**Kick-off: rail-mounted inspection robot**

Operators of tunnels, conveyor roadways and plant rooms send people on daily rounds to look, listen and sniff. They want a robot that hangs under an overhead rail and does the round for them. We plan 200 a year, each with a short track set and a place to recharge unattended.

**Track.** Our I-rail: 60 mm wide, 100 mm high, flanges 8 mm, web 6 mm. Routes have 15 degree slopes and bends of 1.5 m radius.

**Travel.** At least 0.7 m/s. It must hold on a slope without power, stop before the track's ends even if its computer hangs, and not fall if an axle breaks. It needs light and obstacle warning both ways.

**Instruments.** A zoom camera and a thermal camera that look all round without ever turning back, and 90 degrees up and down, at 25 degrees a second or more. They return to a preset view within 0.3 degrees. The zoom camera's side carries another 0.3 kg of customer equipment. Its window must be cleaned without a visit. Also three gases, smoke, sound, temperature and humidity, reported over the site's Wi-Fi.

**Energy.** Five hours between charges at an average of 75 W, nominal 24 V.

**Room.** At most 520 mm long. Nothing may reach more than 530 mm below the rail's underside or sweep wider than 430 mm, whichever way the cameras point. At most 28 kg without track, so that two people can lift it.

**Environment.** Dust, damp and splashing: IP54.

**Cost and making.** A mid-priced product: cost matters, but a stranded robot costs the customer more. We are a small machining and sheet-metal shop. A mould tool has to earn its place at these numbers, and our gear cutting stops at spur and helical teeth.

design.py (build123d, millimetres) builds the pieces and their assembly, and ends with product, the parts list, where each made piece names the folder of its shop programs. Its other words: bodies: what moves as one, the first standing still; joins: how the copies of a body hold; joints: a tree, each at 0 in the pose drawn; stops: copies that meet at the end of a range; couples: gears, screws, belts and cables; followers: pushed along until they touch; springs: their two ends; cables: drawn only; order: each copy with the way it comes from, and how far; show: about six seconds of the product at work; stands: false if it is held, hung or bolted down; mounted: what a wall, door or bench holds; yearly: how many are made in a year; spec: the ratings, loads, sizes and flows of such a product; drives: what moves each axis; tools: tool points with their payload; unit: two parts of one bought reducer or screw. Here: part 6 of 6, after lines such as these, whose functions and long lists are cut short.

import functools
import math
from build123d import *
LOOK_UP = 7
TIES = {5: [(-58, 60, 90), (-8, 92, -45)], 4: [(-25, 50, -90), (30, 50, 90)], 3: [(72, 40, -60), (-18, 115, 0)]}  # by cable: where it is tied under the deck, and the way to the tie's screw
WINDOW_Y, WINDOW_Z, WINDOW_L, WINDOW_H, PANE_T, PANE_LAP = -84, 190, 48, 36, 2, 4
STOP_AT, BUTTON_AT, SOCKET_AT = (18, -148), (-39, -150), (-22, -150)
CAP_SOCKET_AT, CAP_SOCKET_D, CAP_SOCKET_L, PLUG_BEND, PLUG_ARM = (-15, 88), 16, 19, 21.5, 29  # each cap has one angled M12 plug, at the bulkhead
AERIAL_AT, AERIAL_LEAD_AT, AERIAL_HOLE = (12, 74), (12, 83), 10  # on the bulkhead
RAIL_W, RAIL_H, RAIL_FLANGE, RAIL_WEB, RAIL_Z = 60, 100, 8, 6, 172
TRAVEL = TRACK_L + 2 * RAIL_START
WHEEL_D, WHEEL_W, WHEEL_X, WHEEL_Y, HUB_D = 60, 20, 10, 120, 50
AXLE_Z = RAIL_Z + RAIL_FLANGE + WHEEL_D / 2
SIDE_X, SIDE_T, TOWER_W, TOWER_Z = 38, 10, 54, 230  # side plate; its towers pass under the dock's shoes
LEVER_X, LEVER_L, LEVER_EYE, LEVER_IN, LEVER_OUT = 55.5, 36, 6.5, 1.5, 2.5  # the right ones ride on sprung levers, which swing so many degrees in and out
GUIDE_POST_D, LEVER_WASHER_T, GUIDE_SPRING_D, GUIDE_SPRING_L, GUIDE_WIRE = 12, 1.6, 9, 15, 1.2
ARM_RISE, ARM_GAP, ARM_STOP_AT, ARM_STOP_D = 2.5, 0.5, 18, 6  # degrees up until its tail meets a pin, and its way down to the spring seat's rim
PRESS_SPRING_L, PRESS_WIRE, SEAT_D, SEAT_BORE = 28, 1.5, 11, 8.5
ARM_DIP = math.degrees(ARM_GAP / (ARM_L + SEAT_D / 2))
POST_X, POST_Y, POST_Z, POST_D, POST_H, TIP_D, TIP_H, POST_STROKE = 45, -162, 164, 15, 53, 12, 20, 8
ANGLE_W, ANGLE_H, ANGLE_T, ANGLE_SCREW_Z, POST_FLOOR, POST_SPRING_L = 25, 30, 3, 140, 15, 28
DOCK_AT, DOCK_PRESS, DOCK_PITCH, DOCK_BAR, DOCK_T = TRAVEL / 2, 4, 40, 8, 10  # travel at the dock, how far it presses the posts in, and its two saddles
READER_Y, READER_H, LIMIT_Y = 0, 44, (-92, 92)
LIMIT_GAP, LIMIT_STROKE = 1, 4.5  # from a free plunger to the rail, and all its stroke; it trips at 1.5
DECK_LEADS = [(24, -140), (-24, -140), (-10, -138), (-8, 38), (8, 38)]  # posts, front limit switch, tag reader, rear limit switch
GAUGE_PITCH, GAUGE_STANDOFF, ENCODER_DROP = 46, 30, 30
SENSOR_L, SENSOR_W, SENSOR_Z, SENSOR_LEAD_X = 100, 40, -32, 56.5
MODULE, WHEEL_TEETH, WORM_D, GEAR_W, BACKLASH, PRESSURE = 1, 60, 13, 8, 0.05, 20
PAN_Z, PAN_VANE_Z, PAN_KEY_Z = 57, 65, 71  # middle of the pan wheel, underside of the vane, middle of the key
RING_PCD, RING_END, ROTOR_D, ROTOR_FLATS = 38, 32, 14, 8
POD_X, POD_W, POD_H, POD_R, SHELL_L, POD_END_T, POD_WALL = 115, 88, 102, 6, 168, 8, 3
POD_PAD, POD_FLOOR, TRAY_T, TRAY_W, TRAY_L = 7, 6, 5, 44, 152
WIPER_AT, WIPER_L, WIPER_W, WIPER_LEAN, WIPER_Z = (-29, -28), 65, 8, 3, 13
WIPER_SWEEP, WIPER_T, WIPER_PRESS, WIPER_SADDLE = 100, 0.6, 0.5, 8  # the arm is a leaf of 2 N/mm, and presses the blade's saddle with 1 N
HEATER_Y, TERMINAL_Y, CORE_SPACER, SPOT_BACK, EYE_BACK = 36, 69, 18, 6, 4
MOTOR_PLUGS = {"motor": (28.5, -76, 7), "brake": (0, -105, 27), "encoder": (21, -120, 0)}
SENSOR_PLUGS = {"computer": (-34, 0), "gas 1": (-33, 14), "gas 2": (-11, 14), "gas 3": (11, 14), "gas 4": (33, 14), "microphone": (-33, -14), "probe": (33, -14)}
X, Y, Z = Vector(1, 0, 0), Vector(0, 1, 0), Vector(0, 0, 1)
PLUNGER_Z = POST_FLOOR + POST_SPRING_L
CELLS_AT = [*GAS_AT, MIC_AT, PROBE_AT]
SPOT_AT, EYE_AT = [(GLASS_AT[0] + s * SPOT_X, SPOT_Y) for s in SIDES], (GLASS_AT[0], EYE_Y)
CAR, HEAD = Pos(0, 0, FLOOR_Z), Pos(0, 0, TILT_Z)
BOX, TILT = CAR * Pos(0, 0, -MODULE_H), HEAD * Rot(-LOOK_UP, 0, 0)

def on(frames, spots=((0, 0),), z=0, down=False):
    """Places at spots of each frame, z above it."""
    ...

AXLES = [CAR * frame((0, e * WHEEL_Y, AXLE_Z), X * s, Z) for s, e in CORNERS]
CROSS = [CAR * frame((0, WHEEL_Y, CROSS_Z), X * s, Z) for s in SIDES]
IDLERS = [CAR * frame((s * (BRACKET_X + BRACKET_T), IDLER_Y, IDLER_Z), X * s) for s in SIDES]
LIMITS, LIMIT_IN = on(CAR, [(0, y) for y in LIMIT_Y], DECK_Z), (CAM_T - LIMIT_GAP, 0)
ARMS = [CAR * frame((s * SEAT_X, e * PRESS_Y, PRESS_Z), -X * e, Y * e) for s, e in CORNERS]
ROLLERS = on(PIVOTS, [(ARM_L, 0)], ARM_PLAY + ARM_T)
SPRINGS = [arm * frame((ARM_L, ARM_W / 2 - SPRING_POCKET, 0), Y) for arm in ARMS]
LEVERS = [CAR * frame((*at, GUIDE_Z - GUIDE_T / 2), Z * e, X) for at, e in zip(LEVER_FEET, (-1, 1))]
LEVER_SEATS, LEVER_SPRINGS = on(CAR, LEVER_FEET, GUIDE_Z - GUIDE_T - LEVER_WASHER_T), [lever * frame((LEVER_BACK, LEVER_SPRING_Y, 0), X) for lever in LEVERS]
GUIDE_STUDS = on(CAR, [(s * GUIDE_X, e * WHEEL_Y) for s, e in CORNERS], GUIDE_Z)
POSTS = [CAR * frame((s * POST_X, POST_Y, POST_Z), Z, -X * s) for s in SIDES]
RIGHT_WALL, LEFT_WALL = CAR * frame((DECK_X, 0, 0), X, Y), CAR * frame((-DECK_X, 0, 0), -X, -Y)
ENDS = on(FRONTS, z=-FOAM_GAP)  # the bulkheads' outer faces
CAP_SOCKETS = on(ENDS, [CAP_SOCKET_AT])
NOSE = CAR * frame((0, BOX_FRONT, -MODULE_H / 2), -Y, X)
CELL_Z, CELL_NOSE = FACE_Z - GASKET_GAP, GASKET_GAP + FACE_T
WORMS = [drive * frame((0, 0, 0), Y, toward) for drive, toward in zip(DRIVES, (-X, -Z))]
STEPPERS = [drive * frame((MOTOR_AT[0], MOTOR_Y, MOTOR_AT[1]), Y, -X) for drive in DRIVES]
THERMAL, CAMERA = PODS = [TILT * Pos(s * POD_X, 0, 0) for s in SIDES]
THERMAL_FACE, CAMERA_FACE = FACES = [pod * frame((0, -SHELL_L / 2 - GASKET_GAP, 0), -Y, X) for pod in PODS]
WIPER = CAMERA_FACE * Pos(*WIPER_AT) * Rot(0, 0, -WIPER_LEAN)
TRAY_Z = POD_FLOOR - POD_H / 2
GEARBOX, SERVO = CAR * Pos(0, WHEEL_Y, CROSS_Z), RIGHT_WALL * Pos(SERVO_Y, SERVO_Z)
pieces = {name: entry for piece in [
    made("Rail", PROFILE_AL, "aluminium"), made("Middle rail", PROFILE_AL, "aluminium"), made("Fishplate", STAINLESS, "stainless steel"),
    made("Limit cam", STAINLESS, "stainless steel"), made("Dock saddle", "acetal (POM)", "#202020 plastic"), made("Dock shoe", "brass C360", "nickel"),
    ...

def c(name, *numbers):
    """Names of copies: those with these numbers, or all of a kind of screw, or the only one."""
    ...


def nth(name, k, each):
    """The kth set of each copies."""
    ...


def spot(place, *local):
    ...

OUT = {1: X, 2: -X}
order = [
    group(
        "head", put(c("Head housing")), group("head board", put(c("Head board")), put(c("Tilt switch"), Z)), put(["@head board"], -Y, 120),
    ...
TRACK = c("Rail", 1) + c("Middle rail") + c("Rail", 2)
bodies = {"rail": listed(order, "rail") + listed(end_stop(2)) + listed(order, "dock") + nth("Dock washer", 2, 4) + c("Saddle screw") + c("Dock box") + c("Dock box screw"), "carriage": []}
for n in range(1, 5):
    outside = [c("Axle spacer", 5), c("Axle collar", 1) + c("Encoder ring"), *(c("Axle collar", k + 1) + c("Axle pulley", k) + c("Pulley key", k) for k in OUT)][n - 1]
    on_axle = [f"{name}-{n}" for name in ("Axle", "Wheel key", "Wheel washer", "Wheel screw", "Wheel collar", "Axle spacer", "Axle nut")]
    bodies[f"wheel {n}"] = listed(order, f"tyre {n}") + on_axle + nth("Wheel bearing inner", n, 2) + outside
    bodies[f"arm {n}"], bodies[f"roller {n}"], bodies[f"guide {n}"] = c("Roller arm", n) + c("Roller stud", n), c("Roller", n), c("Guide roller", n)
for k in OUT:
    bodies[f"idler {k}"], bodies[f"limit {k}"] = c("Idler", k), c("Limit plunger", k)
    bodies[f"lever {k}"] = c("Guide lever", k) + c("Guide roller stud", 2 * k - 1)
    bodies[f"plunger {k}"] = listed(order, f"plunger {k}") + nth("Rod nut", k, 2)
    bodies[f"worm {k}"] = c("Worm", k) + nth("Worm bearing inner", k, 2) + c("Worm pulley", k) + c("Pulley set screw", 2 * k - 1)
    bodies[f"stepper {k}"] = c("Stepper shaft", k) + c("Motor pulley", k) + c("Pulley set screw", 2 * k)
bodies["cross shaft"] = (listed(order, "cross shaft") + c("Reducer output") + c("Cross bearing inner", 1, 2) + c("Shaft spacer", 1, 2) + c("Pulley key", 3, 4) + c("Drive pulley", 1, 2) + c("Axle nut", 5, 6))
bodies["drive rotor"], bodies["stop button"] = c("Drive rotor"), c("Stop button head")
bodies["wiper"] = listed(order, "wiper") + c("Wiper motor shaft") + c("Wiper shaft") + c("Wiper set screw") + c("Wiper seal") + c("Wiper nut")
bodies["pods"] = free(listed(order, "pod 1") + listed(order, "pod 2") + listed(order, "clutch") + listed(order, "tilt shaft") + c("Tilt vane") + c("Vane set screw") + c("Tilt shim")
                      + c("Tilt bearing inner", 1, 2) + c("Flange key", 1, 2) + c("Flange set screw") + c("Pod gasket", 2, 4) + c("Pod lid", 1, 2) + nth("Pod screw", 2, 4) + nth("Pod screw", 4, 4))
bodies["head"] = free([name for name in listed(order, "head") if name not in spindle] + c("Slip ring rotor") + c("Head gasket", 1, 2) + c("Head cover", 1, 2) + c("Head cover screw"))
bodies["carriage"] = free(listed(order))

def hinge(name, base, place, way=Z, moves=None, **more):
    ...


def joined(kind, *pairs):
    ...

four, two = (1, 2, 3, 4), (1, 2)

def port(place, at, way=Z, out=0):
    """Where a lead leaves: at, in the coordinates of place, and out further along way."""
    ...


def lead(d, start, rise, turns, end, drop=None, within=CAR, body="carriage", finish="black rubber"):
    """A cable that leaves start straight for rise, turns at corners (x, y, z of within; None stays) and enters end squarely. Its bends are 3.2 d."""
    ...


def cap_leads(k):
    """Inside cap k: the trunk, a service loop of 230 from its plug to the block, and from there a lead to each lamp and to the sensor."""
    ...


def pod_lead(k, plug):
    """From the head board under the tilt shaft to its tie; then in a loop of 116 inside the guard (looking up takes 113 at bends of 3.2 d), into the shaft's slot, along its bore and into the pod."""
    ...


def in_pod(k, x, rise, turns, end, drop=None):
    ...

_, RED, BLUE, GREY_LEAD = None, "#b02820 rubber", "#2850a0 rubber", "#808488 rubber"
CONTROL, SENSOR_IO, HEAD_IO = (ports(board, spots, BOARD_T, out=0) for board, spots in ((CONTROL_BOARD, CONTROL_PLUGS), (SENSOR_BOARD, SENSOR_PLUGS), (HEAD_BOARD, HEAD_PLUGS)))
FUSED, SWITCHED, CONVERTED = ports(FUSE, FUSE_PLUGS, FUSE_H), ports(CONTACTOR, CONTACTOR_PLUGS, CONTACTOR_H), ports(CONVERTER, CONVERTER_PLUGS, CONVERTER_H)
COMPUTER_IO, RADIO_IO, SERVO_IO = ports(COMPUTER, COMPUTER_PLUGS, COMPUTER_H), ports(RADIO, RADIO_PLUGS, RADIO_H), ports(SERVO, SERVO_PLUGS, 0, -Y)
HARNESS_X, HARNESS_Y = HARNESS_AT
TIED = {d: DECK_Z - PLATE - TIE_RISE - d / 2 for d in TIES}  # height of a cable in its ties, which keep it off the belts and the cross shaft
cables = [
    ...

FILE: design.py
    lead(4, port(GEARBOX, MOTOR_PLUGS["encoder"], X), 30, [], SERVO_IO["encoder"], finish="#3c8a4c rubber"),
    lead(3, CONTROL["servo"], 16, [(_, _, 98)], SERVO_IO["bus"], finish=GREY_LEAD),
    lead(3, port(LEFT_WALL, (WHEEL_Y, AXLE_Z - ENCODER_DROP - 9, 7), -Y), 20, [(-115, _, _)], CONTROL["encoder"], finish="#3c8a4c rubber"),
    # stop circuit and panel
    lead(3, CONTROL["coil"], 16, [(_, _, 80), (-30, 6, _)], SWITCHED["coil"]),
    lead(3, CONTROL["stop"], 20, [(_, _, 116), (_, -130, _), (_, _, 56)], port(CAR, (*STOP_AT, 30))),
    lead(3, CONTROL["power"], 24, [(_, _, 116), (_, -135, _), (_, _, 48)], port(CAR, (*BUTTON_AT, 22))),
    lead(3, CONTROL["service"], 28, [(_, _, 116), (_, -126, _), (_, _, 40)], port(CAR, (*SOCKET_AT, 18)), finish=GREY_LEAD),
    lead(3, CONTROL["front limit"], 16, [(_, _, 116), (_, -122, _), (_, _, 96), (*DECK_LEADS[2], _)], port(CAR, (DECK_LEADS[2][0], LIMIT_Y[0] - 12, 130), -Y)),
    lead(3, CONTROL["rear limit"], 16, [(_, _, 94), (*DECK_LEADS[4], _)], port(CAR, (DECK_LEADS[4][0], LIMIT_Y[1] - 12, 130), -Y)),
    lead(3, CONTROL["reader"], 26, [(_, _, 90), (*DECK_LEADS[3], _)], port(CAR, (DECK_LEADS[3][0], READER_Y + 25, 130), Y), finish=GREY_LEAD),
    lead(3, CONTROL["gauge"], 14, [(_, _, 103), (100, _, _), (_, -20, 125), (_, WINDOW_Y + 12, _)], port(RIGHT_WALL, (WINDOW_Y + 12, WINDOW_Z, GAUGE_STANDOFF), -Z)),
    # caps
    lead(5, CONTROL["front cap"], 16, [(_, _, 140), (-96, -133, 124), (_, _, CAP_SOCKET_AT[1])], port(CAP_SOCKETS[0], (0, 0, -CAP_SOCKET_L), -Z)),
    lead(5, CONTROL["rear cap"], 16, [(_, TIES[5][0][1], TIED[5]), (-40, _, _), (15, 115, _), (_, 133, CAP_SOCKET_AT[1])], port(CAP_SOCKETS[1], (0, 0, -CAP_SOCKET_L), -Z)),
    *cap_leads(0), *cap_leads(1),
    # computer, radio and sensors
    lead(4, CONTROL["computer"], 29, [(_, 46, 76), (-66, _, _)], COMPUTER_IO["control"], finish=BLUE),
    lead(4, COMPUTER_IO["radio"], 15, [], RADIO_IO["computer"], finish=BLUE),
    lead(4, COMPUTER_IO["head"], 15, [], port(BOX, (5, 0, 6)), finish=BLUE),
    lead(2, RADIO_IO["front"], 28, [(-10, 74, _), (HARNESS_X + 8, HARNESS_Y + 1, _), (_, _, 84), (-20, 24, _), (AERIAL_AT[0], 0, 106), (_, -150, _), (_, _, AERIAL_LEAD_AT[1])], port(ENDS[0], AERIAL_LEAD_AT + (0,), -Z)),
    lead(2, RADIO_IO["rear"], 28, [(20, 84, _), (HARNESS_X + 4, HARNESS_Y + 6, _), (_, _, TIED[3]), (TIES[3][1][0], 102, _), (_, 126, _), (-AERIAL_AT[0], 146, AERIAL_LEAD_AT[1])], port(ENDS[1], AERIAL_LEAD_AT + (0,), -Z)),
    lead(3, COMPUTER_IO["sensors"], 12, [(-24, 40, -8), (-SENSOR_LEAD_X, 0, -10), (_, -30, SENSOR_Z), (_, -86, _)], SENSOR_IO["computer"], finish=BLUE),
    *[lead(3, port(NOSE, (*cell, CELL_Z - 18), -Z), 8, [], SENSOR_IO[name], 16, finish=GREY_LEAD) for cell, name in zip(CELLS_AT, list(SENSOR_PLUGS)[1:])],
    # head
    lead(4, port(HEAD, (0, 0, RING_END), -Z), 13.5, [(-21, 9, _), (-19, 36, _)], HEAD_IO["ring"], _, HEAD, "head", BLUE),
    lead(3, port(STEPPERS[0], (0, -21.1, -19), -Y), 10, [], HEAD_IO["pan"], _, HEAD, "head"),
    lead(3, port(STEPPERS[1], (21.1, 0, -15), X), 10, [], HEAD_IO["tilt"], _, HEAD, "head"),
    lead(3, port(HEAD, (-41, 8, PAN_VANE_Z + 0.5), Y), 38, [(_, _, -12)], HEAD_IO["pan switch"], _, HEAD, "head", GREY_LEAD),
    pod_lead(0, "thermal"), pod_lead(1, "camera"),
    # pods
    in_pod(0, 4, 22, [], port(THERMAL, (4, -8, -10), Y)), in_pod(1, 4, 22, [], port(CAMERA, (4, 8, -10), Y)),
    *[in_pod(k, 10, 10, [], port(PODS[k], (10, HEATER_Y, TRAY_Z + TRAY_T + 4))) for k in (0, 1)],
    in_pod(1, -18, 12, [(WIPER_AT[0], 40, _), (_, 0, WIPER_AT[1])], port(WIPER, (0, 0, -52), -Z), 14),
    *[in_pod(1, x, at[1] + 32, [(at[0], 20, _)], port(CAMERA_FACE, (*at, -back), -Z)) for x, at, back in ((-2, SPOT_AT[0], SPOT_BACK), (-7, EYE_AT, EYE_BACK), (-12, SPOT_AT[1], SPOT_BACK))],
]

product = {
    "name": "Rail-mounted inspection robot",
    "yearly": 200,
    "pieces": pieces,
    "bodies": bodies,
    "joins": [
        *joined("press", (nth("Wheel bearing outer", 1, 8), c("Axle housing", *four)), (c("Cross bearing outer", *two), c("Shaft bracket", *two)),
                (c("Worm bearing outer", *four), c("Worm bracket", *two)), (c("Worm bearing inner", *four), c("Worm", *two)),
                (c("Pan bearing outer", *two), c("Pan hub")), (c("Pan seal"), c("Pan base")),
                (c("Tilt bearing outer", *two), c("Tilt cartridge", *two)), (c("Tilt seal", *two), c("Tilt cartridge", *two)),
                (c("Side plate dowel", *four), c("Deck")), (c("Rail dowel", *four), c("Middle rail")), (c("Stop pin", *two), c("Pod flange", *two)),
                (c("Arm stop", 1, 3, 2, 4), c("Side plate", *two)), (c("Guard insert", *two), c("Cable guard")), (c("Aerial grommet", *two), c("Bulkhead", *two)),
                (nth("Board standoff", 1, 8), c("Left wall") + c("Box front"))),  # the standoffs are self-clinching
        # These inner rings slide on; their own balls hold them against shoulder or shim
        *joined("press", (c("Pan bearing inner", 2), c("Pan spindle")), (c("Tilt bearing inner", *two), c("Tilt shaft"))),
        *joined("weld", (c("Box front") + c("Box back"), c("Box tray"))),  # TIG, tight along all three sides
        *joined("overmould", (c("Tyre", *four), c("Wheel hub", *four))),
        *joined("solder", (c("Tilt switch"), c("Head board"))),
        *joined("tie", (c("Loop tie"), c("Cable guard"))),
        *joined("glue", (c("Position tag"), c("Middle rail")), (c("Side window"), c("Right cover")), (c("Strip lamp", *four), c("End cap", *two)), (c("Aerial", *two), c("Bulkhead", *two)), (c("Heater", *two), c("Camera tray", *two)),
                (c("Pod terminal", *two), c("Camera tray", *two)), (c("Cap terminal", *two), c("End cap", *two)),
                (c("Name plate", *two), c("Thermal shell") + c("Camera shell")), (c("Spot glass", *two) + c("Spot lamp", *two) + c("Light sensor glass") + c("Light sensor"), c("Camera face")),
                (c("Slot grommet"), c("Tilt shaft")), (c("Wiper motor"), c("Wiper housing")), (c("Wiper blade"), c("Wiper arm")),
                *[(c(name, *two), c("Right cover") + c("Left cover")) for name in ("Wall strip", "Floor strip")], (c("Box gasket"), c("Floor plate")), (c("Strap pad", *two), c("Battery strap", *two))),
        # Screws hold these faces. What lies between them is a sealant that stays soft, so they come apart again
        *joined("glue", (c("Right wall") + c("Left wall"), c("Deck")), *[(c("Right wall") + c("Left wall") + c("Deck"), c("Bulkhead", k)) for k in OUT], (c("Sensor frame"), c("Box front")), (c("Pan base"), c("Box tray")),
                (c("Pan hub") + c("Tilt cartridge", *two), c("Head housing")), (c("Pod flange", *two), c("Thermal shell") + c("Camera shell"))),
    ],
    "joints": [
        {"name": "travel", "type": "slide", "on": "rail", "moves": "carriage", "at": spot(CAR, 0, 0, RAIL_Z), "axis": [0, 1, 0], "range": [0, TRAVEL]},
        hinge("pan", "carriage", HEAD, moves="head"),
        hinge("tilt", "head", HEAD, X, "pods", range=[LOOK_UP - 90, LOOK_UP + 90]),
        hinge("wiper", "pods", WIPER, -Z, range=[0, WIPER_SWEEP]),
        *[hinge(f"wheel {n}", "carriage", place) for n, place in enumerate(on(AXLES, z=SIDE_X), 1)],
        hinge("cross shaft", "carriage", CROSS[0]), hinge("drive rotor", "carriage", CROSS[0], -Y),
        *[hinge(f"idler {k}", "carriage", IDLERS[k - 1]) for k in OUT],
        *[hinge(f"arm {n}", "carriage", place, range=[-ARM_RISE, ARM_DIP]) for n, place in enumerate(ARMS, 1)],
        *[hinge(f"roller {n}", f"arm {n}", place) for n, place in enumerate(ROLLERS, 1)],
        *[hinge(f"lever {k}", "carriage", place, range=[-LEVER_OUT, LEVER_IN]) for k, place in enumerate(LEVERS, 1)],
        *[hinge(f"guide {n}", base, place) for n, base, place in zip(four, ("lever 1", "carriage", "lever 2", "carriage"), GUIDE_STUDS)],
        *[hinge(f"{name} {k}", "head", places[k - 1]) for k in OUT for name, places in (("worm", WORMS), ("stepper", STEPPERS))],
        *[{"name": f"plunger {k}", "type": "slide", "on": "carriage", "moves": f"plunger {k}", "at": spot(POSTS[k - 1]), "axis": [0, 0, -1], "range": [0, POST_STROKE]} for k in OUT],
        *[{"name": f"limit {k}", "type": "slide", "on": "carriage", "moves": f"limit {k}", "at": spot(place), "axis": [0, 0, -1], "range": [-pressed, LIMIT_STROKE - pressed]}
          for k, place, pressed in zip(OUT, LIMITS, LIMIT_IN)],
        {"name": "stop button", "type": "slide", "on": "carriage", "moves": "stop button", "at": spot(CAR, *STOP_AT, 0), "axis": [0, 0, 1], "range": [0, 4]},
    ],
    "stops": [
        {"joint": "travel", "at": 0, "between": ["Tyre-1", "End buffer-1"]}, {"joint": "travel", "at": TRAVEL, "between": ["Tyre-3", "End buffer-2"]},
        *[{"joint": f"plunger {k}", "at": at, "between": c(name, n) + c("Post sleeve", k)} for k in OUT for at, name, n in ((0, "Rod nut", 2 * k - 1), (POST_STROKE, "Post plunger", k))],
        *[{"joint": f"arm {n}", "at": at, "between": c("Roller arm", n) + c(name, n)} for n in four for at, name in ((-ARM_RISE, "Arm stop"), (ARM_DIP, "Spring seat"))],
        *[{"joint": f"lever {k}", "at": at, "between": c("Guide lever", k) + stop} for k in OUT for at, stop in ((-LEVER_OUT, c("Guide stop screw", k)), (LEVER_IN, c("Side plate", 1)))],
    ],
    "couples": [
        *[{"follows": f"wheel {n}", "drive": "travel", "between": c("Tyre", n) + c("Rail"), "friction": True} for n in (1, 2, 3)],
        *[{"follows": f"{joint} {n}", "drive": "travel", "between": c(name, n) + c("Rail"), "friction": True} for n in four for joint, name in (("roller", "Roller"), ("guide", "Guide roller"))],
        {"follows": "cross shaft", "drive": "wheel 3", "between": c("Drive pulley", 1) + c("Axle pulley", 1), "belt": "Drive belt-1"},
        {"follows": "wheel 4", "drive": "cross shaft", "between": c("Axle pulley", 2) + c("Drive pulley", 2), "belt": "Drive belt-2"},
        {"follows": "drive rotor", "drive": "cross shaft", "ratio": 12, "between": c("Drive rotor") + c("Reducer output"), "unit": True},
        {"follows": "worm 1", "drive": "pan", "ratio": WHEEL_TEETH, "between": c("Worm", 1) + c("Worm wheel", 1)},
        {"follows": "worm 2", "drive": "tilt", "ratio": -WHEEL_TEETH, "between": c("Worm", 2) + c("Worm wheel", 2)},
        *[{"follows": f"stepper {k}", "drive": f"worm {k}", "between": c("Motor pulley", k) + c("Worm pulley", k), "belt": f"Head belt-{k}"} for k in OUT],
    ],
    "followers": [
        *[{"joint": f"arm {n}", "between": c("Roller", n) + TRACK, "toward": -1} for n in four],
        *[{"joint": f"lever {k}", "between": c("Guide roller", 2 * k - 1) + TRACK, "toward": 1} for k in OUT],
        *[{"joint": f"plunger {k}", "between": c("Post plunger", k) + c("Dock shoe", k), "toward": -1} for k in OUT],
        *[{"joint": f"limit {k}", "between": c("Limit plunger", k) + c("Limit cam", k), "toward": -1} for k in OUT],
    ],
    "springs": [
        *[{"copy": f"Pressure spring-{n}", "from": [f"arm {n}", spot(place)], "to": ["carriage", spot(place, 0, 0, PRESS_SPRING_L)]} for n, place in enumerate(SPRINGS, 1)],
        *[{"copy": f"Guide spring-{k}", "from": [f"lever {k}", spot(place)], "to": ["carriage", spot(place, 0, 0, GUIDE_SPRING_L)]} for k, place in enumerate(LEVER_SPRINGS, 1)],
        *[{"copy": f"Post spring-{k}", "from": ["carriage", spot(post, 0, 0, POST_FLOOR)], "to": [f"plunger {k}", spot(post, 0, 0, PLUNGER_Z)]} for k, post in enumerate(POSTS, 1)],
    ],
    "drives": [
        {"joint": "travel", "by": ["Drive motor-1", "Drive rotor-1"], "rated": 160, "peak": 220, "speed": 780, "brake": True},  # 0.48 N m x 12 x 0.85 on wheels of 60; the servo drive's 12 A set the peak
        {"joint": "pan", "by": ["Stepper-1", "Stepper shaft-1"], "rated": 3, "peak": 4.5, "speed": 30},  # 0.1 N m x 2 x 60 x 0.38; the worm locks itself
        {"joint": "tilt", "by": ["Stepper-2", "Stepper shaft-2"], "rated": 3, "peak": 4.5, "speed": 30},
        {"joint": "wiper", "by": ["Wiper motor-1", "Wiper motor shaft-1"], "rated": 0.2, "peak": 0.3, "speed": 180},
    ],
    "tools": [{"on": "Camera shell-1", "at": spot(CAMERA, -POD_W / 2, 0, 0), "payload_kg": 0.3}],
    "cables": cables,
    "order": order,
    "show": [
        {"move": {"travel": 900, "tilt": 20}, "seconds": 2},
        {"light": True, "move": {"pan": -70, "tilt": 55}, "seconds": 1.4},
        {"move": {"wiper": WIPER_SWEEP}, "seconds": 0.5},
        {"move": {"wiper": 0}, "seconds": 0.5},
        {"move": {"travel": 250, "pan": 90, "tilt": -40}, "seconds": 1.8},
        {"move": {"travel": DOCK_AT, "pan": 0, "tilt": 0}, "seconds": 1.8},
    ],
    "stands": False,
    "mounted": TRACK,
    "spec": {"grams": 32000, "volts": 24, "watts": 75, "ip": 54, "run_hours": 5, "hot": {"Heater-1": 35, "Heater-2": 35}},
}
